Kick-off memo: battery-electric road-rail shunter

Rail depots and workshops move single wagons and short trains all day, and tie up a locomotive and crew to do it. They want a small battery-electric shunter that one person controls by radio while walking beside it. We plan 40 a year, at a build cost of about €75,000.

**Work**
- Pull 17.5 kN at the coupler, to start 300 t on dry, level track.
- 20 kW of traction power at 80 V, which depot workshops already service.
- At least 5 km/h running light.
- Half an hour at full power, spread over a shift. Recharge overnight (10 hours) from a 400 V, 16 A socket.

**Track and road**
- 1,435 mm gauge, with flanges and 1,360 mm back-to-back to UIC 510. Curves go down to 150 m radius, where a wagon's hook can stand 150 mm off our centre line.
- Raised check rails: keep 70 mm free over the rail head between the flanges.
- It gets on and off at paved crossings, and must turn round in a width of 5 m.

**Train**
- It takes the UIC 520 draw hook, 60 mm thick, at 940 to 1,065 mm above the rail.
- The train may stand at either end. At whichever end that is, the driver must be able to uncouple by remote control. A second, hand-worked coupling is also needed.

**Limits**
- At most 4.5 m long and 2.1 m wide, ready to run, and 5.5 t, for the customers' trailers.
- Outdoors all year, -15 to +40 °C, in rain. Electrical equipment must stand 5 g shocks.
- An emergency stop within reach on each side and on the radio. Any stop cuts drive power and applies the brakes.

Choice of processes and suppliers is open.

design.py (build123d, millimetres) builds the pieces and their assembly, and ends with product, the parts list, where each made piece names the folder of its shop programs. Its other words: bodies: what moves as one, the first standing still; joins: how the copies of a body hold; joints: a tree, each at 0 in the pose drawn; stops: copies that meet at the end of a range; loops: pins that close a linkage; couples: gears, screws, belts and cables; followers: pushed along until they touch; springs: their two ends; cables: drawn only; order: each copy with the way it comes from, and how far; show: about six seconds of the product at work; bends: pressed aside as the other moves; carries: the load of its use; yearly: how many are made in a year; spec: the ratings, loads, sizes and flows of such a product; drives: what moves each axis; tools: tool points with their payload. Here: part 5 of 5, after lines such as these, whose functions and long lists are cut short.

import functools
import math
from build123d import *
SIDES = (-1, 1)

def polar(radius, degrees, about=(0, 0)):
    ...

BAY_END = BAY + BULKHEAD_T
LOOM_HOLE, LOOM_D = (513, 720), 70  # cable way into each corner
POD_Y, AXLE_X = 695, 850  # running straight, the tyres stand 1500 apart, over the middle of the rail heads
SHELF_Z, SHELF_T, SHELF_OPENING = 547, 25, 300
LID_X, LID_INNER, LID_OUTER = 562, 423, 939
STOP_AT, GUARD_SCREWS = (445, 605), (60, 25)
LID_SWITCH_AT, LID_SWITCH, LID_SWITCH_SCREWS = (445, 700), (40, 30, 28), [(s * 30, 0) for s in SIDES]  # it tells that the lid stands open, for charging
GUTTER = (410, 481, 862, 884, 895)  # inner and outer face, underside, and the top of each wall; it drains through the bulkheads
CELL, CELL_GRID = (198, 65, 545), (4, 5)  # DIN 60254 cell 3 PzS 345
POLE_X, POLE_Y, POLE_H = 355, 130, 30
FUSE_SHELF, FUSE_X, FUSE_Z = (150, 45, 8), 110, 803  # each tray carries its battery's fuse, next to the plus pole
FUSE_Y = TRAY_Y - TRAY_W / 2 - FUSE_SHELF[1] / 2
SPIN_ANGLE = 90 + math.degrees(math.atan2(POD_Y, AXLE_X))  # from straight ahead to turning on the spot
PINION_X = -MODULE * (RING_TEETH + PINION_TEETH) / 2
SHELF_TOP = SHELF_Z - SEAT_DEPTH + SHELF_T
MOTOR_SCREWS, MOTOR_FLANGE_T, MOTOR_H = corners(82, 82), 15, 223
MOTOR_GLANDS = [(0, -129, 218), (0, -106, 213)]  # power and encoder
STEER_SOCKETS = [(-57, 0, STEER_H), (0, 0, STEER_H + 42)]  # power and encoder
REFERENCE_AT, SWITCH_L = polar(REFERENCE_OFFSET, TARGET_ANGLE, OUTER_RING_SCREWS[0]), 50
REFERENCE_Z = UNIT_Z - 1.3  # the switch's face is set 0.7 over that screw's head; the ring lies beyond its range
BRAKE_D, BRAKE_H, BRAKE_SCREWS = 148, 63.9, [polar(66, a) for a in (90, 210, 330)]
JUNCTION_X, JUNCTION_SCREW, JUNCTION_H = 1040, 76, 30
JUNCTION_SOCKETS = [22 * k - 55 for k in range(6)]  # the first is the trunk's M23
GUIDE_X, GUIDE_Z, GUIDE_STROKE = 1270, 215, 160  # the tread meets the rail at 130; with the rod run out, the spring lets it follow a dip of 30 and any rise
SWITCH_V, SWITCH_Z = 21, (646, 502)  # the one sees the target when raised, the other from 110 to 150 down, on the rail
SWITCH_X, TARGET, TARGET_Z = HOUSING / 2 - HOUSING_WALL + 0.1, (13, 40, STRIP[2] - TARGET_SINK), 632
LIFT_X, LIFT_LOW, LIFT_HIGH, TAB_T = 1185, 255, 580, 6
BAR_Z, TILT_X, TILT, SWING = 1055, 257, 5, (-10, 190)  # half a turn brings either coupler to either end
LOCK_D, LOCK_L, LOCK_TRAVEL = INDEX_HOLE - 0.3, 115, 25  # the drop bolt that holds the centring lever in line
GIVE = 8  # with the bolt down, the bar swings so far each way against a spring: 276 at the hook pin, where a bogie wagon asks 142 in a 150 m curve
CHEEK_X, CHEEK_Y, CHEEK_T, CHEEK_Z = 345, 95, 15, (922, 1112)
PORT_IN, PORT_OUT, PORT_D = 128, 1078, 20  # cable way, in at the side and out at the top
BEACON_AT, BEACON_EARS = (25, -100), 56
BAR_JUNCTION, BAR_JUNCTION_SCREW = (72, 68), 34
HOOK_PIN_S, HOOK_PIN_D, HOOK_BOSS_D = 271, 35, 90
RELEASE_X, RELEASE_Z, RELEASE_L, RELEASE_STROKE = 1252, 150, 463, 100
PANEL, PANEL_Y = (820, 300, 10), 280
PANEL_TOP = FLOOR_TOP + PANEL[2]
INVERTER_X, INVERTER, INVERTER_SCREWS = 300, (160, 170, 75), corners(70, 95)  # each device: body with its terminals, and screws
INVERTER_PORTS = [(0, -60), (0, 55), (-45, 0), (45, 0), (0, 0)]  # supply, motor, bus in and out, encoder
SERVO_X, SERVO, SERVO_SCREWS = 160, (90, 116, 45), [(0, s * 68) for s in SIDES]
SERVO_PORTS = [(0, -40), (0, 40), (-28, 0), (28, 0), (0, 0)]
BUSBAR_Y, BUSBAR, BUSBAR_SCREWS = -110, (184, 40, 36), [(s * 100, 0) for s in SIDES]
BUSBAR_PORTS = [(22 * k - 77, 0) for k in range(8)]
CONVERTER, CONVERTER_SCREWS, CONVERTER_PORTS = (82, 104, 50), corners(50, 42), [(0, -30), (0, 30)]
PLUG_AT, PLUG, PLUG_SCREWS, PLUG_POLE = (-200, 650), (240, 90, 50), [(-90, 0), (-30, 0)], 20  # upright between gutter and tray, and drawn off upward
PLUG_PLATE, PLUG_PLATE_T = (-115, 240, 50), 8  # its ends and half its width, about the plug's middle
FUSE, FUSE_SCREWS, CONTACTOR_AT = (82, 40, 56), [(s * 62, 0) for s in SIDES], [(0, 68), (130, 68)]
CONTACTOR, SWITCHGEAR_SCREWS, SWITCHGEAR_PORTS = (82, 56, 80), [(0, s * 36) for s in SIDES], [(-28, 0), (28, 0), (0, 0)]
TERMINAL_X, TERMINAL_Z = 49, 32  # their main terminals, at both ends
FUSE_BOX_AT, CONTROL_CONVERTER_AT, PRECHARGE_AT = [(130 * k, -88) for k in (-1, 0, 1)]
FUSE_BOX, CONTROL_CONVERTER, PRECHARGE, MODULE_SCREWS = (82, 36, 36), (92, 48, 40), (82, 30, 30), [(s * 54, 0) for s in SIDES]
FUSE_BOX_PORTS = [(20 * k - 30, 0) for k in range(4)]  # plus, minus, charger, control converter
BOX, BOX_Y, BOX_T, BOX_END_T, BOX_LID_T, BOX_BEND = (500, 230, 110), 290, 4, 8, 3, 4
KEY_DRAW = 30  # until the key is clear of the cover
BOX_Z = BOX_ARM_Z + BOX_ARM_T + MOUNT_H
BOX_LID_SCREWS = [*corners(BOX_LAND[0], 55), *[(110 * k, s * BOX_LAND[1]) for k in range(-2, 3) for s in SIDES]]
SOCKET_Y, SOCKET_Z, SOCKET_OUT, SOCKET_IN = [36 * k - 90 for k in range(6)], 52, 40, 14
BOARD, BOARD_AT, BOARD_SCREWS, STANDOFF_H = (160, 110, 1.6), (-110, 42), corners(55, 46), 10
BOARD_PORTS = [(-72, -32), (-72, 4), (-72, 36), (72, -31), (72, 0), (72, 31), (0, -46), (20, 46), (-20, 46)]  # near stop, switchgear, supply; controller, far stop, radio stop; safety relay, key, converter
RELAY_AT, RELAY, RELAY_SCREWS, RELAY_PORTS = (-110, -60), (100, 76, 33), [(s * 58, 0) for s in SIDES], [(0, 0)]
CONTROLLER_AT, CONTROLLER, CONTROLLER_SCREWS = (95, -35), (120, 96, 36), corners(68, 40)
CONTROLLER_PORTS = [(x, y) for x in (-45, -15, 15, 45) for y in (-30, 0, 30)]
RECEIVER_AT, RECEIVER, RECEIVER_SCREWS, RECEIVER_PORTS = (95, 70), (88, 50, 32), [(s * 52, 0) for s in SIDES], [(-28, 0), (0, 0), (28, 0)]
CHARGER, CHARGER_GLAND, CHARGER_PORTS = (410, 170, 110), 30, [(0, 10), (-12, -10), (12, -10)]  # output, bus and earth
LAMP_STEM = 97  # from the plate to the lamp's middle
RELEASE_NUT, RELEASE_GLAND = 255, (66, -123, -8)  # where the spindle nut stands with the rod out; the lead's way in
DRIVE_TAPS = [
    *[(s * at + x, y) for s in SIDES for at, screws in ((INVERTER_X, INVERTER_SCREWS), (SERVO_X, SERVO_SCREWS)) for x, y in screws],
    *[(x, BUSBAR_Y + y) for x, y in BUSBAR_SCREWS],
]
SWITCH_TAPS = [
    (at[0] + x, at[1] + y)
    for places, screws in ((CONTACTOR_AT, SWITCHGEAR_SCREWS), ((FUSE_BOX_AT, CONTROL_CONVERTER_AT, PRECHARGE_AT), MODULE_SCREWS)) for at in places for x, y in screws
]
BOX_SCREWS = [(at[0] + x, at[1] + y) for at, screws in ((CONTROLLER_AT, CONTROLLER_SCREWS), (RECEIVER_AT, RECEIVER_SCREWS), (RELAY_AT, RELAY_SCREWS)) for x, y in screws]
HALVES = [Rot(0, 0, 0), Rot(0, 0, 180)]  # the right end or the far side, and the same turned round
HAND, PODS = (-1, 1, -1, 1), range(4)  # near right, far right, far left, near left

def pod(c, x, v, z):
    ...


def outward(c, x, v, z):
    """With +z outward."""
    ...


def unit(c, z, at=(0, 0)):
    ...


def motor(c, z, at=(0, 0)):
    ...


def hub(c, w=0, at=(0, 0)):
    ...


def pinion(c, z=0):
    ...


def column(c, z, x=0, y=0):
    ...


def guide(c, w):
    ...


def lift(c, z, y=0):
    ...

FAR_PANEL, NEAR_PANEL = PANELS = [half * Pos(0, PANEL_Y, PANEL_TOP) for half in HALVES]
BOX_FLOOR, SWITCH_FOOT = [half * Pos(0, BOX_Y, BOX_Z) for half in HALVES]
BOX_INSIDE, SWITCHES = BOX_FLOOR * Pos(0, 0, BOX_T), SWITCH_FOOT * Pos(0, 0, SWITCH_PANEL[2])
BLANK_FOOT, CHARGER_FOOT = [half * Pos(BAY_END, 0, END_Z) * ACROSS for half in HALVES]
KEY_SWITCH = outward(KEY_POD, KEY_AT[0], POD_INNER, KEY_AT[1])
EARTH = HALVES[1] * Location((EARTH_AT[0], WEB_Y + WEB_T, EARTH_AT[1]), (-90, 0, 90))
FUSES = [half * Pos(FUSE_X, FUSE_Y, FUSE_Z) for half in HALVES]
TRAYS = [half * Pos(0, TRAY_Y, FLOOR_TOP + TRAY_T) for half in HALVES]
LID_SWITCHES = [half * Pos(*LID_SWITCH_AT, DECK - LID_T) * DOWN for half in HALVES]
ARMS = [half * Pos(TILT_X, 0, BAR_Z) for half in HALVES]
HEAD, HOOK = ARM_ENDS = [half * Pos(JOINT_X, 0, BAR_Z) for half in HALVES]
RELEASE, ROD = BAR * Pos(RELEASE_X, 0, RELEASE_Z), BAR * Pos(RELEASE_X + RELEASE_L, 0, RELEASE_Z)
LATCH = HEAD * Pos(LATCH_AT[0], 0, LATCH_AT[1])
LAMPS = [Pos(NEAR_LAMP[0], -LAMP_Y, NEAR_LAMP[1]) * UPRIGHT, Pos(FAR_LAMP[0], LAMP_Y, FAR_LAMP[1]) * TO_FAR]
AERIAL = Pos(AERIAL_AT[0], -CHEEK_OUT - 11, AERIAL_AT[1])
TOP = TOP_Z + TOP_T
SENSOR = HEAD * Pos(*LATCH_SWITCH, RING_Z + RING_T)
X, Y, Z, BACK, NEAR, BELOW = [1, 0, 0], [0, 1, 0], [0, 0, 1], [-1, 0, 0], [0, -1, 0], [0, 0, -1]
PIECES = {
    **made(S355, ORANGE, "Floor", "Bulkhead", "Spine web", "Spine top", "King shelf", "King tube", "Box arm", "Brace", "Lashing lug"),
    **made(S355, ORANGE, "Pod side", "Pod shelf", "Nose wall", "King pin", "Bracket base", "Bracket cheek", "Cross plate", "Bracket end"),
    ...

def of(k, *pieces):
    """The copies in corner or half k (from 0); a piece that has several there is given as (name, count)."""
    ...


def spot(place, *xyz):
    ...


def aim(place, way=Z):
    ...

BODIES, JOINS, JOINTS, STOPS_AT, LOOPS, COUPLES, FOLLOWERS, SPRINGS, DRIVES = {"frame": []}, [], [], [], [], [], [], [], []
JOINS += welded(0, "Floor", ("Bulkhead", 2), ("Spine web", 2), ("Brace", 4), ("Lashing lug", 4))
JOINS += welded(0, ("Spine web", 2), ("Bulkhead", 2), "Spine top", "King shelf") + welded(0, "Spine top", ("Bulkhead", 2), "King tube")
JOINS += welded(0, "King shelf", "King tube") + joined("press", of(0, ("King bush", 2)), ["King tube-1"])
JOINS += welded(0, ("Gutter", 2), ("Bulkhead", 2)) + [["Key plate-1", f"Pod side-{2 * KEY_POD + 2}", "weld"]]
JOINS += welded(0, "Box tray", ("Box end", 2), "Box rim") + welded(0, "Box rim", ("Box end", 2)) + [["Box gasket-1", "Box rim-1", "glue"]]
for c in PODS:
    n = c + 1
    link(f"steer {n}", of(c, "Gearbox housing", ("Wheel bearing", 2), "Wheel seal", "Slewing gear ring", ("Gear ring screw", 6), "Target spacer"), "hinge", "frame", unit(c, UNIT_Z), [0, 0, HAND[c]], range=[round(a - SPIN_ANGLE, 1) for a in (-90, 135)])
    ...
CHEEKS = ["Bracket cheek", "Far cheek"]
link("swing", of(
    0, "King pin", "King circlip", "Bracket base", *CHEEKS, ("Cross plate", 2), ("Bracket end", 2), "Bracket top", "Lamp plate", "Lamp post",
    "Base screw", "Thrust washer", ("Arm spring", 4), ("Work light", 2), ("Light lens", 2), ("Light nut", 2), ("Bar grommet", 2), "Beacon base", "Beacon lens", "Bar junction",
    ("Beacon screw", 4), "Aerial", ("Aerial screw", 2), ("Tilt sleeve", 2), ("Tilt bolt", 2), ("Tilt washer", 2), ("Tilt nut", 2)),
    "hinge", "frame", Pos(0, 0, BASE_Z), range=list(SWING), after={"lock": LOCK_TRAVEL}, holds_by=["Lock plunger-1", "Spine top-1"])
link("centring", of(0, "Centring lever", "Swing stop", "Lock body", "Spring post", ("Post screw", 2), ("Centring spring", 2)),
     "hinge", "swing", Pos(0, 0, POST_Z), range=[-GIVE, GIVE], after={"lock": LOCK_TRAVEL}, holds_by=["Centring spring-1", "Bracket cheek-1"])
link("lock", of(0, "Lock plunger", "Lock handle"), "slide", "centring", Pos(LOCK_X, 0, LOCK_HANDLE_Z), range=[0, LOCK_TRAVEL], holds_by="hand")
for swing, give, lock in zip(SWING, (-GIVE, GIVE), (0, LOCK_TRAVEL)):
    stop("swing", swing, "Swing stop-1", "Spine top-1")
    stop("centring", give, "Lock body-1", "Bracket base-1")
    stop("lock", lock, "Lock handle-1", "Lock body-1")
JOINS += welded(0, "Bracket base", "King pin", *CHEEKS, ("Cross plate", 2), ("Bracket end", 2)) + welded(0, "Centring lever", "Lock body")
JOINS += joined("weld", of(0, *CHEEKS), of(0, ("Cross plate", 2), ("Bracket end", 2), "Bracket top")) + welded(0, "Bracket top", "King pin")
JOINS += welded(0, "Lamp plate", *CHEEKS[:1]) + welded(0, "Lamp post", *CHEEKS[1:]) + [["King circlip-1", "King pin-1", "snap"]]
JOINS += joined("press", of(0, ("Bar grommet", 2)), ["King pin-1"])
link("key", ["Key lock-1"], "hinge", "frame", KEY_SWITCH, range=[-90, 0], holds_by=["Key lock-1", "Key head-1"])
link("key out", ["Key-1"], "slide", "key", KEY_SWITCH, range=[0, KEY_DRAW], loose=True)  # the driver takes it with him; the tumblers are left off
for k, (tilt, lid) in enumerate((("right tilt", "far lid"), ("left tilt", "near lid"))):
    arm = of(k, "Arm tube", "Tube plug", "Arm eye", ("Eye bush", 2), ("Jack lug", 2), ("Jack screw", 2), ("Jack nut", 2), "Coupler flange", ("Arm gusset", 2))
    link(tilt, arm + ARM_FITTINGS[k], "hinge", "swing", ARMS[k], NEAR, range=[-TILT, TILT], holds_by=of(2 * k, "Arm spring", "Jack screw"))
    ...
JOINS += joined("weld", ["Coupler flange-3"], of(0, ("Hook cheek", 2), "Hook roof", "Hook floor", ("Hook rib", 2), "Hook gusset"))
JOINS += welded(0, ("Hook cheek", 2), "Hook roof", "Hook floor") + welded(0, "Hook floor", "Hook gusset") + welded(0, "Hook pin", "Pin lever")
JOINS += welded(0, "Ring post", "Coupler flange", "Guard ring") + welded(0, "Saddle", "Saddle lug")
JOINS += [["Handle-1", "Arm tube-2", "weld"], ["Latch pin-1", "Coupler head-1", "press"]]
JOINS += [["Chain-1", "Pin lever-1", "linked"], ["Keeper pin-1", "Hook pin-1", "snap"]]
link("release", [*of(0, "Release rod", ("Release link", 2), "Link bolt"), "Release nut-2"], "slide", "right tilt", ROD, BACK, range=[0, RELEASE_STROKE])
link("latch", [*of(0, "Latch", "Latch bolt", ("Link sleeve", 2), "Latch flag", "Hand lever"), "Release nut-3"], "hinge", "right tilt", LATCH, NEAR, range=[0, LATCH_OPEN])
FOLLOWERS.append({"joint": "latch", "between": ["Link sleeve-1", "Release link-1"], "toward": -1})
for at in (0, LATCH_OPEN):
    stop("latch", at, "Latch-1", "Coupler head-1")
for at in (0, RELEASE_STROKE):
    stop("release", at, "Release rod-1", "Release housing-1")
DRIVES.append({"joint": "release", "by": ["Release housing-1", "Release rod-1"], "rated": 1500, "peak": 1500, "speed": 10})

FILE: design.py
def lead(d, *way, finish="black rubber"):
    """A cable along the corners of its way, bent to 3.6 diameters; a name says which body holds what follows."""
    # Its ties to the frame, every 300 mm, are left off
    body, marks = "frame", []
    for item in way:
        if isinstance(item, str):
            body = item
        else:
            marks.append((body, Vector(*item)))
    legs = [(b - a).normalized() for (_, a), (_, b) in zip(marks, marks[1:])]
    points = [(*marks[0], legs[0])]
    for (body, corner), before, after in zip(marks[1:], legs, legs[1:]):
        run = 3.6 * d * math.tan(math.radians(before.get_angle(after) / 2))
        points += [(body, corner - before * run, before), (body, corner + after * run, after)] if run > 0.5 else [(body, corner, after)]
    points.append((*marks[-1], legs[-1]))
    return {"d": d, "finish": finish, "through": [[body, [round(v, 1) + 0 for v in at], [round(v, 3) + 0 for v in way]] for body, at, way in points]}


def arch(d, start, end, high, **more):
    """From one upright terminal to another."""
    return lead(d, start, (*start[:2], high), (*end[:2], high), end, **more)


def terminal(place, size, ports, k):
    return spot(place, *ports[k], size[2])

def socket(end, k, inside=False):
    """Of the control box: end is the sign of x, k counts outward."""
    return spot(BOX_FLOOR, end * (BOX[0] / 2 + (-SOCKET_IN if inside else SOCKET_OUT)), SOCKET_Y[k], SOCKET_Z)


def from_box(end, k, x, *way):
    at = socket(end, k)
    return [at, (end * x, *at[1:]), *way]


POWER, RED, MAIN = "#e86a10 rubber", "red rubber", 18  # MAIN: across a 95 mm2 battery cable


def corner_cables(c):
    bay = lambda x, y, z: spot(pod(c, x, y - POD_Y, z))
    at = lambda x, v, z: spot(pod(c, x, v, z))
    inverter, servo = [lambda k, x=x, size=size, ports=ports: bay(x + ports[k][0], PANEL_Y + ports[k][1], PANEL_TOP + size[2]) for x, size, ports in ((INVERTER_X, INVERTER, INVERTER_PORTS), (SERVO_X, SERVO, SERVO_PORTS))]
    busbar = lambda k: bay(BUSBAR_PORTS[k][0], PANEL_Y + BUSBAR_Y, PANEL_TOP + BUSBAR[2])
    junction = lambda k, high: [at(JUNCTION_X, JUNCTION_SOCKETS[k], z) for z in (high, SHELF_TOP + JUNCTION_H)]
    rising = lambda point, high: [point, (*point[:2], high)]
    power, sensor = [spot(motor(c, z, (x, y))) for x, y, z in MOTOR_GLANDS]
    steer, angle = [spot(unit(c, SHELF_Z + z, (PINION_X + x, y))) for x, y, z in STEER_SOCKETS]
    hole = lambda y, z, *xs: [bay(x, LOOM_HOLE[0] + y, LOOM_HOLE[1] + z) for x in xs]
    end, far = 1 - c // 2 * 2, c in (1, 2)
    trunk = from_box(end, 5, 420) if far else from_box(end, 2, 400, (end * 400, BOX_Y + SOCKET_Y[2], 600), (end * 400, -300, 600), (end * 440, -405, 600))
    switches = [[spot(column(c, z, x, SWITCH_V)) for x in (SWITCH_X + SWITCH_L, 112)] + [at(GUIDE_X + 112, v, z), at(GUIDE_X, v, z), at(1150, JUNCTION_SOCKETS[k], 700), *junction(k, 700)] for z, v, k in zip(SWITCH_Z, (45, 70), (4, 5))]
    return [
        arch(16, busbar(6), inverter(0), 430, finish=POWER),
        arch(9, busbar(7), servo(0), 360, finish=POWER),
        arch(6, inverter(2), servo(3), 375),
        lead(18, *rising(inverter(1), 460), *hole(-2, 16, 340, 640), at(720, MOTOR_GLANDS[0][1], 850), *rising(power, 850)[::-1], finish=POWER),
        lead(11, *rising(servo(1), 400), bay(330, 529, 520), *hole(16, -12, 420, 600), bay(600, 595, 840), *rising(steer, 840)[::-1], finish=POWER),
        lead(12, *trunk, *hole(-14, -14, 440, JUNCTION_X), *junction(0, 690)),
        lead(5, *rising(inverter(4), 460), *hole(-21, 8, 380, 690), bay(770, 535, 880), *rising(sensor, 880)[::-1]),
        lead(5, *rising(servo(4), 430), bay(280, 534, 560), *hole(21, 6, 330, 562), bay(565, 625, 880), *rising(angle, 880)[::-1]),
        lead(5, at(AXLE_X + BRAKE_D / 2, 0, SHELF_Z + MOTOR_H + 45), at(970, 0, SHELF_Z + MOTOR_H + 45), *junction(1, 780)),
        lead(5, *rising(spot(unit(c, REFERENCE_Z + SWITCH_L, REFERENCE_AT)), 640), *junction(2, 640)),
        lead(7, *rising(spot(lift(c, LIFT_HIGH - 7), -41, 0, 0), 725), *junction(3, 725)),
        *[lead(5, *way) for way in switches],
    ]


def supply_cables():
    far, near = [lambda *at, half=half: spot(half, *at) for half in HALVES]
    plug_y, level = GUTTER[1] + PLUG_PLATE_T + PLUG[2] / 2, FUSE_Z + TERMINAL_Z
    plug = lambda half, end, pole, z: [half(PLUG_AT[0] + pole * PLUG_POLE, plug_y, at) for at in (PLUG_AT[1] + end * PLUG[0] / 2, z)]  # end and pole are signs
    bus = lambda k, port: terminal(PANELS[k] * Pos(0, BUSBAR_Y), BUSBAR, BUSBAR_PORTS, port)
    main = lambda at, end, more=0: spot(SWITCHES, at[0] + end * (TERMINAL_X + more), at[1], TERMINAL_Z)
    on_top = lambda at, size, port, ports=SWITCHGEAR_PORTS: terminal(SWITCHES * Pos(*at), size, ports, port)
    contactor = lambda k, port: on_top(CONTACTOR_AT[k], CONTACTOR, port)
    control = lambda port: on_top(CONTROL_CONVERTER_AT, CONTROL_CONVERTER, port)
    fuse_box = lambda port: on_top(FUSE_BOX_AT, FUSE_BOX, port, FUSE_BOX_PORTS)
    converter = lambda port: terminal(FAR_PANEL, CONVERTER, CONVERTER_PORTS, port)
    charger = lambda port, x: [spot(CHARGER_FOOT, *CHARGER_PORTS[port], z) for z in (-CHARGER_GLAND, -x - BAY_END)]
    bus_port = lambda k, s, x, size, ports, port: spot(PANELS[k], s * (x + ports[port][0]), 0, size[2])
    outer = lambda k, s: bus_port(k, s, INVERTER_X, INVERTER, INVERTER_PORTS, 3)
    falling = lambda point, high: [(*point[:2], high), point]
    cables = []
    for k, half in enumerate((far, near)):
        plus, minus = [falling(spot(TRAYS[k], s * POLE_X, -s * POLE_Y, CELL[2] + POLE_H), 901)[::-1] for s in (1, -1)]
        fuse = lambda end, more=0: spot(FUSES[k], end * (TERMINAL_X + more), 0, TERMINAL_Z)
        cables += [
            lead(MAIN, *plus, half(270, FUSE_Y, 901), fuse(1, 40), fuse(1), finish=RED),
            lead(MAIN, fuse(-1), fuse(-1, 30), half(-60, plug_y, level), *plug(half, 1, 1, level)[::-1], finish=RED),
            lead(MAIN, *minus, half(-385, 580, 901), half(-335, plug_y, 850), *plug(half, 1, -1, level)[::-1]),
            arch(6, *[bus_port(k, s, SERVO_X, SERVO, SERVO_PORTS, 2) for s in SIDES], 505),
        ]
    supply, feed = main(CONTACTOR_AT[0], -1), main(CONTACTOR_AT[1], 1, 120)
    return [
        *cables,
        lead(MAIN, *plug(near, -1, 1, 415), (285, -425, 415), (285, -425, supply[2]), main(CONTACTOR_AT[0], -1, 70), supply, finish=RED),
        lead(MAIN, main(CONTACTOR_AT[0], 1), main(CONTACTOR_AT[1], -1), finish=RED),
        lead(MAIN, main(CONTACTOR_AT[1], 1), *falling(feed, 590)[::-1], *falling(bus(1, 5), 590), finish=RED),
        lead(MAIN, *plug(near, -1, -1, 464), (80, -380, 464), (80, -380, 642), (80, 130, 642), (-80, 380, 642), (-80, 380, 464), *plug(far, -1, 1, 464)[::-1], finish=RED),
        lead(MAIN, *plug(far, -1, -1, 420), *falling(bus(0, 2), 420)),
        arch(14, bus(1, 4), bus(0, 3), 545, finish=RED),
        arch(14, bus(1, 3), bus(0, 4), 545),
        arch(9, bus(0, 5), converter(0), 400, finish=POWER),
        *[arch(4, contactor(1, k), on_top(PRECHARGE_AT, PRECHARGE, k), 840, finish=RED) for k in range(2)],
        arch(10, contactor(0, 0), fuse_box(0), 858, finish=RED),
        lead(10, *falling(bus(1, 2), 600)[::-1], (115, -135, 600), (115, -128, 825), *falling(fuse_box(1), 825)),
        arch(6, fuse_box(3), control(0), 805, finish=POWER),
        lead(12, *charger(0, -300), (-200, -70, 670), (50, -68, 665), (50, -155, 690), (50, -135, 865), *falling(fuse_box(2), 865), finish=POWER),
        lead(6, *charger(1, -470), (-400, -30, 570), (0, -70, 570), (100, -80, 520), (100, -200, 520), *falling(outer(1, -1), 520)),
        lead(6, *charger(2, -420), (-345, -60, 650), (-345, -135, 650), *falling(spot(EARTH, 24, 0, 3.8), 775), finish="#9ac222 rubber"),
        lead(10, *from_box(-1, 4, 345, (-345, BOX_Y + SOCKET_Y[4], 550), *falling(converter(1), 550))),
        lead(8, *from_box(-1, 3, 425, (-425, BOX_Y + SOCKET_Y[3], 635), (-425, -200, 635), (-425, -200, 860), *falling(control(1), 860))),
        arch(6, control(2), contactor(0, 2), 850),
        arch(6, contactor(0, 1), contactor(1, 2), 862),
        lead(6, *from_box(1, 3, 345, *falling(outer(0, 1), 600))),
        arch(6, outer(0, -1), outer(1, 1), 585),
        lead(6, *from_box(1, 1, 365, (365, BOX_Y + SOCKET_Y[1], 690), *[(x, LOOM_HOLE[0] + 2, LOOM_HOLE[1] - 22) for x in (440, 578)], (578, 800, 700), *[spot(KEY_SWITCH, 0, 15, z) for z in (-110, -45)])),
    ]


def control_cables():
    board = lambda k: spot(BOX_INSIDE * Pos(*BOARD_AT), *BOARD_PORTS[k], STANDOFF_H + BOARD[2])
    controller = lambda k: terminal(BOX_INSIDE * Pos(*CONTROLLER_AT), CONTROLLER, CONTROLLER_PORTS, k)
    receiver = lambda k: terminal(BOX_INSIDE * Pos(*RECEIVER_AT), RECEIVER, RECEIVER_PORTS, k)
    ends = [(-1, 0, receiver(1), 0), (-1, 1, board(0), 0), (-1, 2, controller(0), 0), (-1, 3, board(1), 0), (-1, 4, board(8), -5), (-1, 5, controller(2), 0)]
    ends += [(1, 0, controller(6), 0), (1, 1, board(7), 0), (1, 2, controller(10), 0), (1, 3, controller(11), 0), (1, 4, board(4), 0), (1, 5, controller(8), 0)]
    inside = []
    for end, k, to, aside in ends:
        x, y, z = Vector(*socket(end, k, inside=True)) + (0, aside, 0)
        high = BOX_Z + 75 + 5 * k
        inside.append(lead(4, (x, y, z), (x - end * 14, y, z), (x - end * 38, y, high), (*to[:2], high), to) if abs(to[0] - x) > 70 else lead(4, (x, y, z), (to[0], y, z), (*to[:2], z - 18), to))
    x, y, z = socket(-1, 4, inside=True)
    # A stop button's lead leaves its lid along the hinge line, so that opening twists it and does not pull it
    on_lid = ((STOP_AT[0], STOP_AT[1] - 19, 887), (STOP_AT[0], 520, 900), *[(x, LID_INNER + 8, 919) for x in (STOP_AT[0], 400)])
    on_frame = (*[(180, GUTTER[1] + 9, z) for z in (910, 830)], (325, 400, 830))
    button = lambda k: [("far lid", "near lid")[k], *[spot(HALVES[k], *at) for at in on_lid], "frame", *[spot(HALVES[k], *at) for at in on_frame]]
    return [
        *inside,
        lead(7, (x, y + 1, z + 4), (-205, y + 1, z + 4), (-140, y - 4, BOX_Z + 82), (-60, BOX_Y + 25, BOX_Z + 82), (*controller(5)[:2], BOX_Z + 82), controller(5)),
        lead(4, spot(BOX_FLOOR, SOCKET_IN - BOX[0] / 2, SOCKET_Y[3] + 5, SOCKET_Z), (-215, BOX_Y + 28, z), (*board(2)[:2], z), board(2)),
        arch(4, board(3), controller(1), BOX_Z + 62), arch(4, board(5), receiver(0), BOX_Z + 55), arch(4, receiver(2), controller(7), BOX_Z + 58),
        arch(6, board(6), terminal(BOX_INSIDE * Pos(*RELAY_AT), RELAY, RELAY_PORTS, 0), BOX_Z + 62),
        lead(6, *button(0), *from_box(1, 4, 325)[::-1]),
        # A lid switch's lead joins the stop button's, and its cores run on in that
        *[lead(4, ("far lid", "near lid")[k], spot(LID_SWITCHES[k], 0, 0, LID_SWITCH[2]), spot(HALVES[k], *LID_SWITCH_AT, 876), spot(HALVES[k], STOP_AT[0], STOP_AT[1] + 19, 887)) for k in range(2)],
        lead(6, *button(1), (-360, -300, 670), (-360, BOX_Y + SOCKET_Y[1], 670), *from_box(-1, 1, 360)[::-1]),
    ]


def bar_cables():
    x, y = BAR_JUNCTION
    side, z = x + 27, TOP + 18
    port_in, port_out, over = TILT_X + PORT_IN, TILT_X + PORT_OUT, CHEEK_Z[1] + 18
    through_arm = lambda y0, v, out: [
        "swing", (side, y0, z), (135, y0, z), (180, y0, over), (TILT_X, out, over),
        "right tilt", (port_in, out, over), (port_in, out, BAR_Z + v), (port_in, v, BAR_Z + v), (port_out, v, BAR_Z),
    ]
    gland = spot(RELEASE, *RELEASE_GLAND)
    sensor = spot(SENSOR, 0, 10, 12)
    near, far = [spot(lamp, -12, 0, LAMP_STEM) for lamp in LAMPS]
    aerial = spot(AERIAL, 0, 0, -17.5)
    return [
        lead(10, *from_box(1, 0, 340, (340, BOX_Y + SOCKET_Y[0], 620), (340, 0, 620), (5, 0, 620), (5, 0, 700), "swing", (5, 0, 1152), (x, y, 1152), (x, y, TOP + 30))),
        lead(5, *from_box(-1, 0, 340, (-340, BOX_Y + SOCKET_Y[0], 620), (-340, 0, 620), (-7, 0, 620), (-7, 0, 700), "swing", (-7, 0, 1112), (-150, -45, 1100), (-160, -60, 1000), (-165, -121, 990), (*aerial[:2], 1020), aerial)),
        lead(5, "swing", (x, y - 28, z), (x, -10, z), (*polar(50, 60, BEACON_AT), TOP + 12)),
        lead(5, "swing", (side, y - 20, z), (140, y - 20, z), (140, -56, 1030), (-100, -60, 1012), (-100, -170, 1005), (-60, near[1], near[2]), near),
        lead(5, "swing", (x - 27, y + 10, z), (-70, y + 10, z), (-125, 150, 1130), (-90, far[1], 1170), (-75, far[1], far[2]), far),
        lead(6, *through_arm(y + 16, -4, 84), (port_out, -4, 1122), (gland[0], -75, 1110), (gland[0], -150, 1110), (gland[0], -150, gland[2]), gland, finish="#dcdcd8 rubber"),
        lead(8, *through_arm(y, 3.5, 73), (port_out, 3.5, 1140), (1395, -50, 1100), (1500, -15, 1130), (1650, 3.5, 1130), (1665, 110, 1090), (1640, 110, 955), (1535, 110, 955), (1535, 125, 1070), (sensor[0], 140, 1070), (sensor[0], 140, sensor[2]), sensor),
    ]


def put(copies, way=None, travel=60, **more):
    return {"put": [copies] if isinstance(copies, str) else copies, **({"from": way, "travel": travel} if way else {}), **more}


def group(name, steps, way, travel, **more):
    """What is built on the bench, and then put in."""
    return [{"group": name, "steps": steps}, put(f"@{name}", way, travel, **more)]


def each(copies, ways, travel=60):
    return [put(copy, way, travel) for copy, way in zip(copies, ways)]


def frame_order():
    king = [put("King tube-1"), put("King shelf-1", BELOW, 100), put("Spine top-1", Z)]  # welded and bored before it goes into the frame
    steps = [put("Floor-1"), *each(of(0, ("Bulkhead", 2)), (X, BACK)), put(of(0, ("Spine web", 2)), Z, 700), *group("king seat", king, Z, 200)]
    steps += [put(of(k, ("Box arm", 2), "Plug stay"), way, 850) for k, way in enumerate((Y, NEAR))]
    steps += [put(of(0, ("Gutter", 2)), Z), put(of(0, ("Plug plate", 2)), Z, 380)]
    for c in PODS:
        ahead, out = aim(pod(c, 0, 0, 0), X), aim(outward(c, 0, 0, 0))
        steps += [put(of(c, "Brace", "Lashing lug"), out), put(of(c, "Pod shelf"), ahead), put(of(c, ("Pod side", 2)), ahead, 700), put(of(c, "Nose wall"), ahead, 150)]
    steps += [put("Key plate-1", NEAR), *[put(of(k, ("Loom grommet", 2)), way, 30) for k, way in enumerate((BACK, X))]]
    return steps + [put("King bush-1", BELOW, 600), put("King bush-2", Z), put("Ballast-1", BELOW), put(of(0, ("Ballast screw", 4)), Z, 80)]


def wheel_order(c):
    n, axle = c + 1, aim(hub(c))
    steering = [put(of(c, "Steering motor", "Steering encoder", "Steering shaft")), put(of(c, "Pinion key"), aim(pinion(c), X), 10), *each(of(c, "Pinion", "Pinion end plate", "Pinion screw"), [BELOW] * 3, 40)]
    bench = [
        put(of(c, "Gearbox housing", "Gearbox input", "Gearbox layshaft", "Gearbox output", ("Wheel bearing", 2), "Wheel seal")),
        *group(f"wheel {n}", [put(of(c, "Rim")), put(of(c, "Tyre"), axle, 150)], axle, 200),
        put(of(c, ("Wheel bolt", 6)), axle, 90),
        put(of(c, "Slewing gear ring", "Slewing inner ring"), Z),
        put(of(c, "Target spacer"), Z),
        put(of(c, ("Gear ring screw", 6)), Z),
        put(of(c, "Unit plate"), Z),
        put(of(c, ("Inner ring screw", 6), ("Unit dowel", 2), "Reference switch"), Z),
        put(of(c, "Reference switch nut"), Z, 30),
        *group(f"steering {n}", steering, Z, 100),
        put(of(c, ("Steering motor screw", 4)), Z, 40),
        put(of(c, "Traction stator", "Traction rotor", "Motor bearing", "Encoder bearing"), Z, 100),
        put(of(c, ("Motor screw", 4)), Z, 40),
        put(of(c, "Brake body", "Brake plate", "Brake disc"), Z),
        put(of(c, ("Brake screw", 3)), Z, 90),
    ]
    return [*group(f"wheel unit {n}", bench, BELOW, 700), put(of(c, ("Unit screw", 6), "Junction box"), Z), put(of(c, ("Junction screw", 2)), Z, 30)]


def guide_order(c):
    n, ahead, out = c + 1, aim(pod(c, 0, 0, 0), X), aim(guide(c, 0))
    back, inward, left = [-v for v in ahead], [-v for v in out], aim(lift(c, 0), Y)
    right = [-v for v in left]
    wheel = [put(of(c, "Guide wheel")), put(of(2 * c, "Guide bearing inner", "Guide bearing outer"), inward), put(of(c, "Bearing spacer"), out, 120), put(of(2 * c + 1, "Guide bearing inner", "Guide bearing outer"), out)]
    sweep_arm = [put(of(c, "Sweeper arm")), put(of(c, "Sweeper pad"), back), put(of(c, "Sweeper angle"), ahead)]
    carrier = [
        put(of(c, "Carrier foot")), put(of(c, "Draw rod"), Z), put(of(c, "Carrier"), Z, 420), put(of(c, ("Lower tab", 2)), back), put(of(c, "Guide target"), ahead, 20),
        *each(of(c, ("Wear strip", 4)), (ahead, left, back, right), 20),
        put(of(c, "Guide spring"), Z, 420),
    ]
    bench = [
        put(of(c, "Guide housing")), put(of(c, "Upper tab"), back), put(of(c, "Guide cap"), Z), put(of(c, "Beam ear"), inward),
        *group(f"cage {n}", [put(of(c, "Cage tube")), put(of(c, "Cage floor"), BELOW, 30)], Z, 430),
        put(of(c, ("Guide web", 2)), back), put(of(c, "Guide mount"), back),
        put(of(c, "Lift housing", "Lift motor", "Lift rod"), BELOW, 360), put(of(c, "Lift bolt"), right, 100), put(of(2 * c, "Lift nut"), left),
        # The carrier goes in with its spring free. The nut draws it in by 182, to its lower stop; there the rod, run out, gets its bolt and lifts the rest.
        *group(f"carrier {n}", carrier, BELOW, 440), put(of(c, "Cage nut"), Z, 260),
        *each(of(c, ("Lift sleeve", 2)), (right, left), 20), put(of(c, "Rod bolt"), right, 100), put(of(2 * c + 1, "Lift nut"), left),
        put(of(c, ("Guide switch", 2)), ahead, 20), put(of(c, ("Guide switch nut", 2)), ahead, 50),
        put(of(c, "Guide axle"), BELOW), put(of(c, ("Tang screw", 2)), BELOW, 40),
        *group(f"guide wheel {n}", wheel, out, 100), *each(of(c, "Axle end plate", "Axle bolt", "Wheel cap", "Cap plug"), [out] * 4, 70),
    ]
    return [
        *group(f"guide {n}", bench, ahead, 320),
        put(of(c, ("Guide bolt", 4)), ahead, 40),
        *group(f"sweeper {n}", sweep_arm, ahead, 100),
        put(of(c, ("Pad screw", 2)), ahead, 30),
        *each(of(c, "Sweeper block", "Sweeper blade", "Sweeper clamp"), [ahead] * 3),
        put(of(c, ("Sweeper bolt", 2)), ahead, 70), put(of(c, ("Sweeper nut", 2)), back, 15), put(of(c, "Sweeper adjuster"), Z),
    ]


def electrics_order():
    steps = []
    for k, (out, middle, screws) in enumerate(((Y, ["Converter-1"], of(0, ("Converter screw", 4))), (NEAR, [], []))):
        panel = [put(of(k, "Drive panel")), put(of(k, ("Inverter", 2), ("Steering drive", 2), "Busbar") + middle, Z), put(of(k, ("Device screw", len(DRIVE_TAPS))) + screws, Z, 20)]
        steps += [*group(f"panel {k + 1}", panel, None, 0, path=[[0, 0, 20], [0, 400 * out[1], 0], [0, 0, 700]]), put(of(k, ("Panel screw", 4)), Z, 30)]
        steps += [put(of(k, "Battery plug"), out), put(of(k, ("Plug screw", 2)), out, 70)]
    steps += each(of(0, "Earth lug", "Earth screw"), [NEAR] * 2, 20)
    steps += [put(of(0, "Key head", "Key lock"), Y), *each(of(0, "Key nut", "Key contacts"), [NEAR] * 2, 25)]
    steps += [put("Blank plate-1", X), put("Charger-1", BACK), *[put(of(k, ("End screw", 4)), way, 30) for k, way in enumerate((X, BACK))]]
    feet = lambda k: [put(of(k, ("Rubber mount", 4)), BELOW), put(of(k, ("Foot nut", 4)), Z, 20)]
    box = [
        put("Box tray-1"), *each(of(0, ("Box end", 2)), (X, BACK)), put("Box rim-1", Z), put(of(0, ("Box socket", 6)), X), put(of(1, ("Box socket", 6)), BACK), *feet(0),
        put(of(0, "Controller", "Receiver", "Safety relay", ("Standoff", 4)), Z, 120), put(of(0, ("Controller screw", len(BOX_SCREWS)), "Stop board"), Z, 120),
        put(of(0, ("Board screw", 4)), Z, 20), *each(of(0, "Box gasket", "Box lid"), (Z, Z)), put(of(0, ("Box lid screw", len(BOX_LID_SCREWS))), Z, 20),
    ]
    switches = [
        put("Switch panel-1"), *feet(1), put(of(0, ("Contactor", 2), "Fuse box", "Control converter", "Precharge resistor"), Z),
        put(of(0, ("Switchgear screw", len(SWITCH_TAPS))), Z, 20),
    ]
    for k, (name, bench) in enumerate((("control box", box), ("switch panel", switches))):
        steps += [*group(name, bench, Z, 250), put(of(k, ("Mount nut", 4)), path=[spot(HALVES[k], *move) for move in ((0, 0, -30), (-100, 0, 0), (0, 800, 0))])]
        steps += [*group(f"deck {k + 1}", [put(of(k, "Deck sheet")), put(of(k, "Deck seal"), aim(HALVES[k], NEAR), 20)], Z, 60), put(of(k, ("Deck screw", 4)), Z, 20)]
    return steps


def bar_order():
    lever = [put("Centring lever-1"), put("Lock body-1", Z), put("Swing stop-1", BELOW, 30)]
    post = [put("Spring post-1"), *each(of(0, ("Centring spring", 2)), (NEAR, Y), 20)]
    bracket = [
        put("King pin-1"), put("Bracket base-1", Z, 180), put(of(0, ("Cross plate", 2), "Base screw"), Z), *each(of(0, *CHEEKS), (NEAR, Y)),
        *each(of(0, ("Bracket end", 2)), (X, BACK)), put("Bracket top-1", Z), put("Lamp plate-1", NEAR), put("Lamp post-1", Y),
        put(of(0, ("Arm spring", 4)), Z, 200), put("Thrust washer-1", BELOW, 200), *group("lever", lever, BELOW, 280),
        put("Lock plunger-1", BELOW, 130), put("Lock handle-1", NEAR, 120),
        *group("spring post", post, None, 0, path=[[4, 0, 0], [0, 0, 200]]), put(of(0, ("Post screw", 2)), Z, 120),
    ]
    fittings = [
        put(of(0, "Work light", "Light lens"), NEAR), put(of(1, "Work light", "Light lens"), Y), *each(of(0, ("Light nut", 2)), (Y, NEAR), 25),
        *each(of(0, ("Bar grommet", 2)), (BELOW, Z), 20), put(of(0, "Beacon base", "Beacon lens"), Z),
        put("Bar junction-1", Z), put(of(0, ("Beacon screw", 4)), Z, 20), put("Aerial-1", NEAR), put(of(0, ("Aerial screw", 2)), NEAR, 30),
    ]
    steps = [*group("bracket", bracket, Z, 220), put("King circlip-1", BELOW, 600), *fittings]
    extras = [[put("Ring post-1", Z), put("Guard ring-1", Z), *each(of(0, ("Arm grommet", 2)), (Y, Z), 20)], [put("Handle-1", Z)]]
    for k, ahead in enumerate((X, BACK)):
        left, right = aim(ARMS[k], Y), aim(ARMS[k], NEAR)
        arm = [
            put(of(k, "Arm tube")), put(of(k, "Arm eye"), left, 200), put(of(k, "Coupler flange"), ahead), *each(of(k, ("Arm gusset", 2)), (left, right)),
            *each(of(k, ("Jack lug", 2)), (right, left)), *extras[k], *each(of(k, ("Eye bush", 2)), (left, right)), put(of(k, "Tube plug"), aim(ARMS[k], BACK), 30),
            put(of(k, ("Jack screw", 2)), BELOW, 80),  # they are screwed down on their springs only when the arm is pinned
        ]
        steps += [*group(f"arm {k + 1}", arm, ahead, 200), put(of(k, "Tilt sleeve"), Y, 220), put(of(k, "Tilt bolt"), NEAR, 270)]
        steps += [*each(of(k, "Tilt washer", "Tilt nut"), (Y, Y), 50), put(of(k, ("Jack nut", 2)), Z, 40)]
    hook = [
        put("Coupler flange-3"), put(of(0, "Hook roof", "Hook floor"), BACK), put("Hook gusset-1", BELOW), *each(of(0, ("Hook cheek", 2)), (Y, NEAR)),
        *each(of(0, ("Hook boss", 2)), (Y, NEAR)), *each(of(0, ("Hook rib", 2)), (NEAR, Y)),
    ]
    head = [put("Coupler head-1"), put("Latch-1", Z, 200, turn={"at": spot(LATCH), "axis": NEAR, "angle": 20}), put("Latch pin-1", Y, 130)]
    head += [put(of(k, ("Head bolt", 2)), path=[[45.5, 0, 0], [0, 100 * s, 0]]) for k, s in enumerate(SIDES)]
    steps += [
        *group("pin coupler", hook, BACK, 60), *each(of(0, ("Hook bolt", 4)), [BACK] * 4), *each(of(0, ("Hook nut", 4)), [X] * 4, 20),
        *group("hook pin", [put("Hook pin-1"), put("Pin lever-1", NEAR)], NEAR, 160), put("Keeper pin-1", Z),
        put("Chain nut-1", NEAR), put("Chain-1", in_place="opened"), put("Chain screw-1", NEAR, 30),
        *group("head", head, X, 260), *each(of(0, ("Head nut", 4)), [BACK] * 4, 20),
        put(of(0, "Latch switch", "Latch switch cap"), Z),
        *group("saddle", [put("Saddle-1"), put("Saddle lug-1", Z)], Z, 100), put(of(0, ("U bolt", 2)), BELOW, 120), put(of(0, ("U bolt nut", 4)), Z, 40),
        put(of(0, "Release housing", "Release rod"), Z), put(of(0, ("Release link", 2)), Z, 80),
        *each(of(0, ("Link sleeve", 2), "Hand lever"), (NEAR, Y, NEAR), 20),
        put(of(0, "Release bolt", "Link bolt", "Latch bolt"), NEAR, 80), put("Latch flag-1", Y, 30), put(of(0, ("Release nut", 3)), Y, 20),
    ]
    return steps


def closing_order():
    steps = []
    for k in range(2):
        tray = [put(of(k, "Tray floor")), put(of(k, ("Tray end", 4)), Z), put(of(k, ("Tray side", 2)), Z, 620), put(of(k, "Fuse shelf"), aim(HALVES[k], NEAR))]
        tray += [put(of(k, "Cell block"), Z, 620), put(of(k, "Main fuse"), Z), put(of(k, ("Fuse screw", 2)), Z, 20)]
        steps += [put(of(k, "Tie beam"), BELOW, 200), put(of(k, ("Beam screw", 4), ("Tray cone", 2)), Z, 50)]
        for n, way in zip((2 * k, 2 * k + 1), (X, BACK)):
            inward = aim(HALVES[k], way)
            steps += [put(of(n, "Strut spacer"), inward, 20), put(of(n, "Gas spring rod", "Gas spring tube"), inward, 30), put(of(n, "Strut screw"), inward, 30)]
        steps += [*group(f"battery {k + 1}", tray, Z, 700), put(of(k, ("Tray screw", 2)), Z, 630)]
    for k in range(2):
        lid = [
            put(of(k, "Lid")), put(of(k, ("Hinge lug", 2), ("Strut lug", 2)), BELOW), put(of(k, ("Lid buffer", 2)), BELOW), put(of(k, ("Buffer screw", 2)), Z, 20),
            put(of(k, "Stop body", "Stop head"), Z), *each(of(k, "Stop nut", "Stop contacts", "Stop guard", "Lid switch"), [BELOW] * 4), put(of(k, ("Guard screw", 4), ("Lid switch screw", 2)), Z, 25),
            put(of(k, ("Guard nut", 4), ("Lid switch nut", 2)), BELOW, 20), put(of(k + 2, ("Strut spacer", 2)), BELOW),
        ]
        ends = [aim(HALVES[k], way) for way in (BACK, X)]
        steps += [*group(f"lid {k + 1}", lid, Z, 150), *each(of(k, ("Hinge screw", 2)), ends, 30)]
        # The gas springs' upper pins and spacers truly go in with the lid open and the springs run out
        steps += each(of(k + 2, ("Strut screw", 2)), ends, 80)
    for c, cover in zip(PODS, ("Right cover-1", "Key cover-1", "Right cover-2", "Left cover-1")):
        out = aim(outward(c, 0, 0, 0))
        steps.append(put(cover, path=[[22 - c // 2 * 44, 0, 0], [0, 0, 750]]))
        for k, way in enumerate((out, [-v for v in out])):
            steps += [put(of(2 * c + k, (piece, 4)), way, 30) for piece in ("Cover washer", "Cover screw")]
    return [*steps, put("Key-1", Y, KEY_DRAW)]


def all_four(joint, value):
    return {f"{joint} {c + 1}": value for c in PODS}


product = {
    "name": "Battery-electric road-rail shunter",
    "yearly": 40,
    "pieces": PIECES,
    "bodies": BODIES,
    "joins": JOINS,
    "joints": JOINTS,
    "stops": STOPS_AT,
    "loops": LOOPS,
    "couples": COUPLES,
    "followers": FOLLOWERS,
    "springs": SPRINGS,
    "bends": [of(k, "Arm spring", "Jack screw") for k in range(4)],
    "drives": DRIVES,
    "tools": [{"on": "Hook pin-1", "at": spot(HOOK, HOOK_PIN_S, 0, 0), "payload_kg": 20}, {"on": "Coupler head-1", "at": spot(HEAD, 200, 0, 0), "payload_kg": 20}],

    # Supply rails
    #   80 V, 345 Ah: two batteries in series, each with a 315 A fuse on its own tray and then its 320 A plug > two contactors in series > the near busbar, all in 95 mm2;
    #     two 50 mm2 cables link the far busbar. The controller holds the battery current to 300 A, which is the four motors' 20 kW.
    #   80 V, always live: a tap on the first contactor's input > fuse box > control converter (5 A) and charger (80 A; it gives 60 A, and is earthed to the frame).
    #   24 V, 8 A, for the controls: the control converter, which the key or a plug in the charger turns on > stop board > safety relay, contactor coils, controller, receiver and lamps.
    #   24 V, 40 A, for what moves: the converter on the far busbar, behind both contactors > the controller's outputs for brakes, lifts and release.
    # Each corner
    #   Traction motor (75 A a phase, 150 A at a start, when its voltage and so the battery current are low): its inverter,
    #     by an orange 3 x 16 mm2 cable and an encoder lead through the bulkhead.
    #   Steering motor (7 A, 18 A peak) and its brake: its steering drive, by an orange 4 x 1.5 + 2 x 0.75 mm2 cable and an encoder lead.
    #   Wheel brake (1.7 A), lift actuator (4 A, on the L-coded socket), reference switch and two guide switches: the corner's junction box, and its trunk to the controller.
    # Bar: beacon, work lights, release actuator (5 A) and latch switch on the bar junction, whose loom runs down the king pin
    #   to the controller, beside the aerial's lead to the receiver.
    # Stop circuit: both buttons and the radio stop lie in series in each of the safety relay's two channels. Its three contacts feed the two contactors' coils
    #   and the 40 A converter's enable, so that a stop takes the power from all thirteen drives and shuts the brakes. It starts again only by the key on the far
    #   side or the radio's start button, and only if both contactors' mirror contacts are shut.
    # The driver carries the receiver's paired transmitter, with the drive and coupler controls, the radio stop and the start button
    # Precharge: the controller switches the returns of both coils and of that enable. It closes the first contactor, which charges the drives through 6.8 ohm
    #   across the second; their 45 W at idle leave 76 V. At 90 % of the battery's voltage it closes the second, and only then starts the converter;
    #   if that voltage isn't reached in a second, it opens the first again.
    # Drives, charger and controller share a CAN bus; a plug in the charger blocks the drives.
    # The lids are opened for charging, to let the gas out. The controller repeats the charger's release only while both lids' tilt switches are closed.
    #   The charger wakes the control converter by a thin core beside its output, through the fuse box, so that the key can be out.
    "cables": [*supply_cables(), *[cable for c in PODS for cable in corner_cables(c)], *control_cables(), *bar_cables()],
    "order": [*frame_order(), *[step for c in PODS for step in wheel_order(c) + guide_order(c)], *electrics_order(), *bar_order(), *closing_order()],
    "show": [
        {"move": all_four("wheel", 360), "seconds": 1, "steady": True},
        {"move": all_four("steer", -round(SPIN_ANGLE, 1)), "seconds": 1.1},
        {"move": {**all_four("lift", 100), "lock": LOCK_TRAVEL}, "seconds": 0.8},
        {"move": {"swing": 20, "right tilt": 3, "left tilt": 3}, "seconds": 0.7},
        {"move": {"swing": 0, "right tilt": 0, "left tilt": 0, "release": RELEASE_STROKE}, "seconds": 0.7},
        {"move": {"release": 0, "lock": 0}, "seconds": 0.5},
        {"move": {"swing": GIVE - 1, "centring": 1 - GIVE}, "seconds": 0.5},
        {"move": {f"wheel {c + 1}": 360 + 360 * HAND[c] * (1 - c // 2 * 2) for c in PODS}, "seconds": 1, "steady": True},
    ],
    "carries": [{"on": ["Hook pin-1"], "newtons": 17500, "way": BACK}, {"on": ["Latch-1"], "newtons": 17500, "way": X}],
    "spec": {
        "grams": 4300000,
        "size": [4015, 1905, None], "volts": 80, "watts": 20000,
        "loads": [{"on": "Latch-1", "newtons": 17500, "way": X, "at": spot(HEAD, 183, 0, 20)}],
    },
}
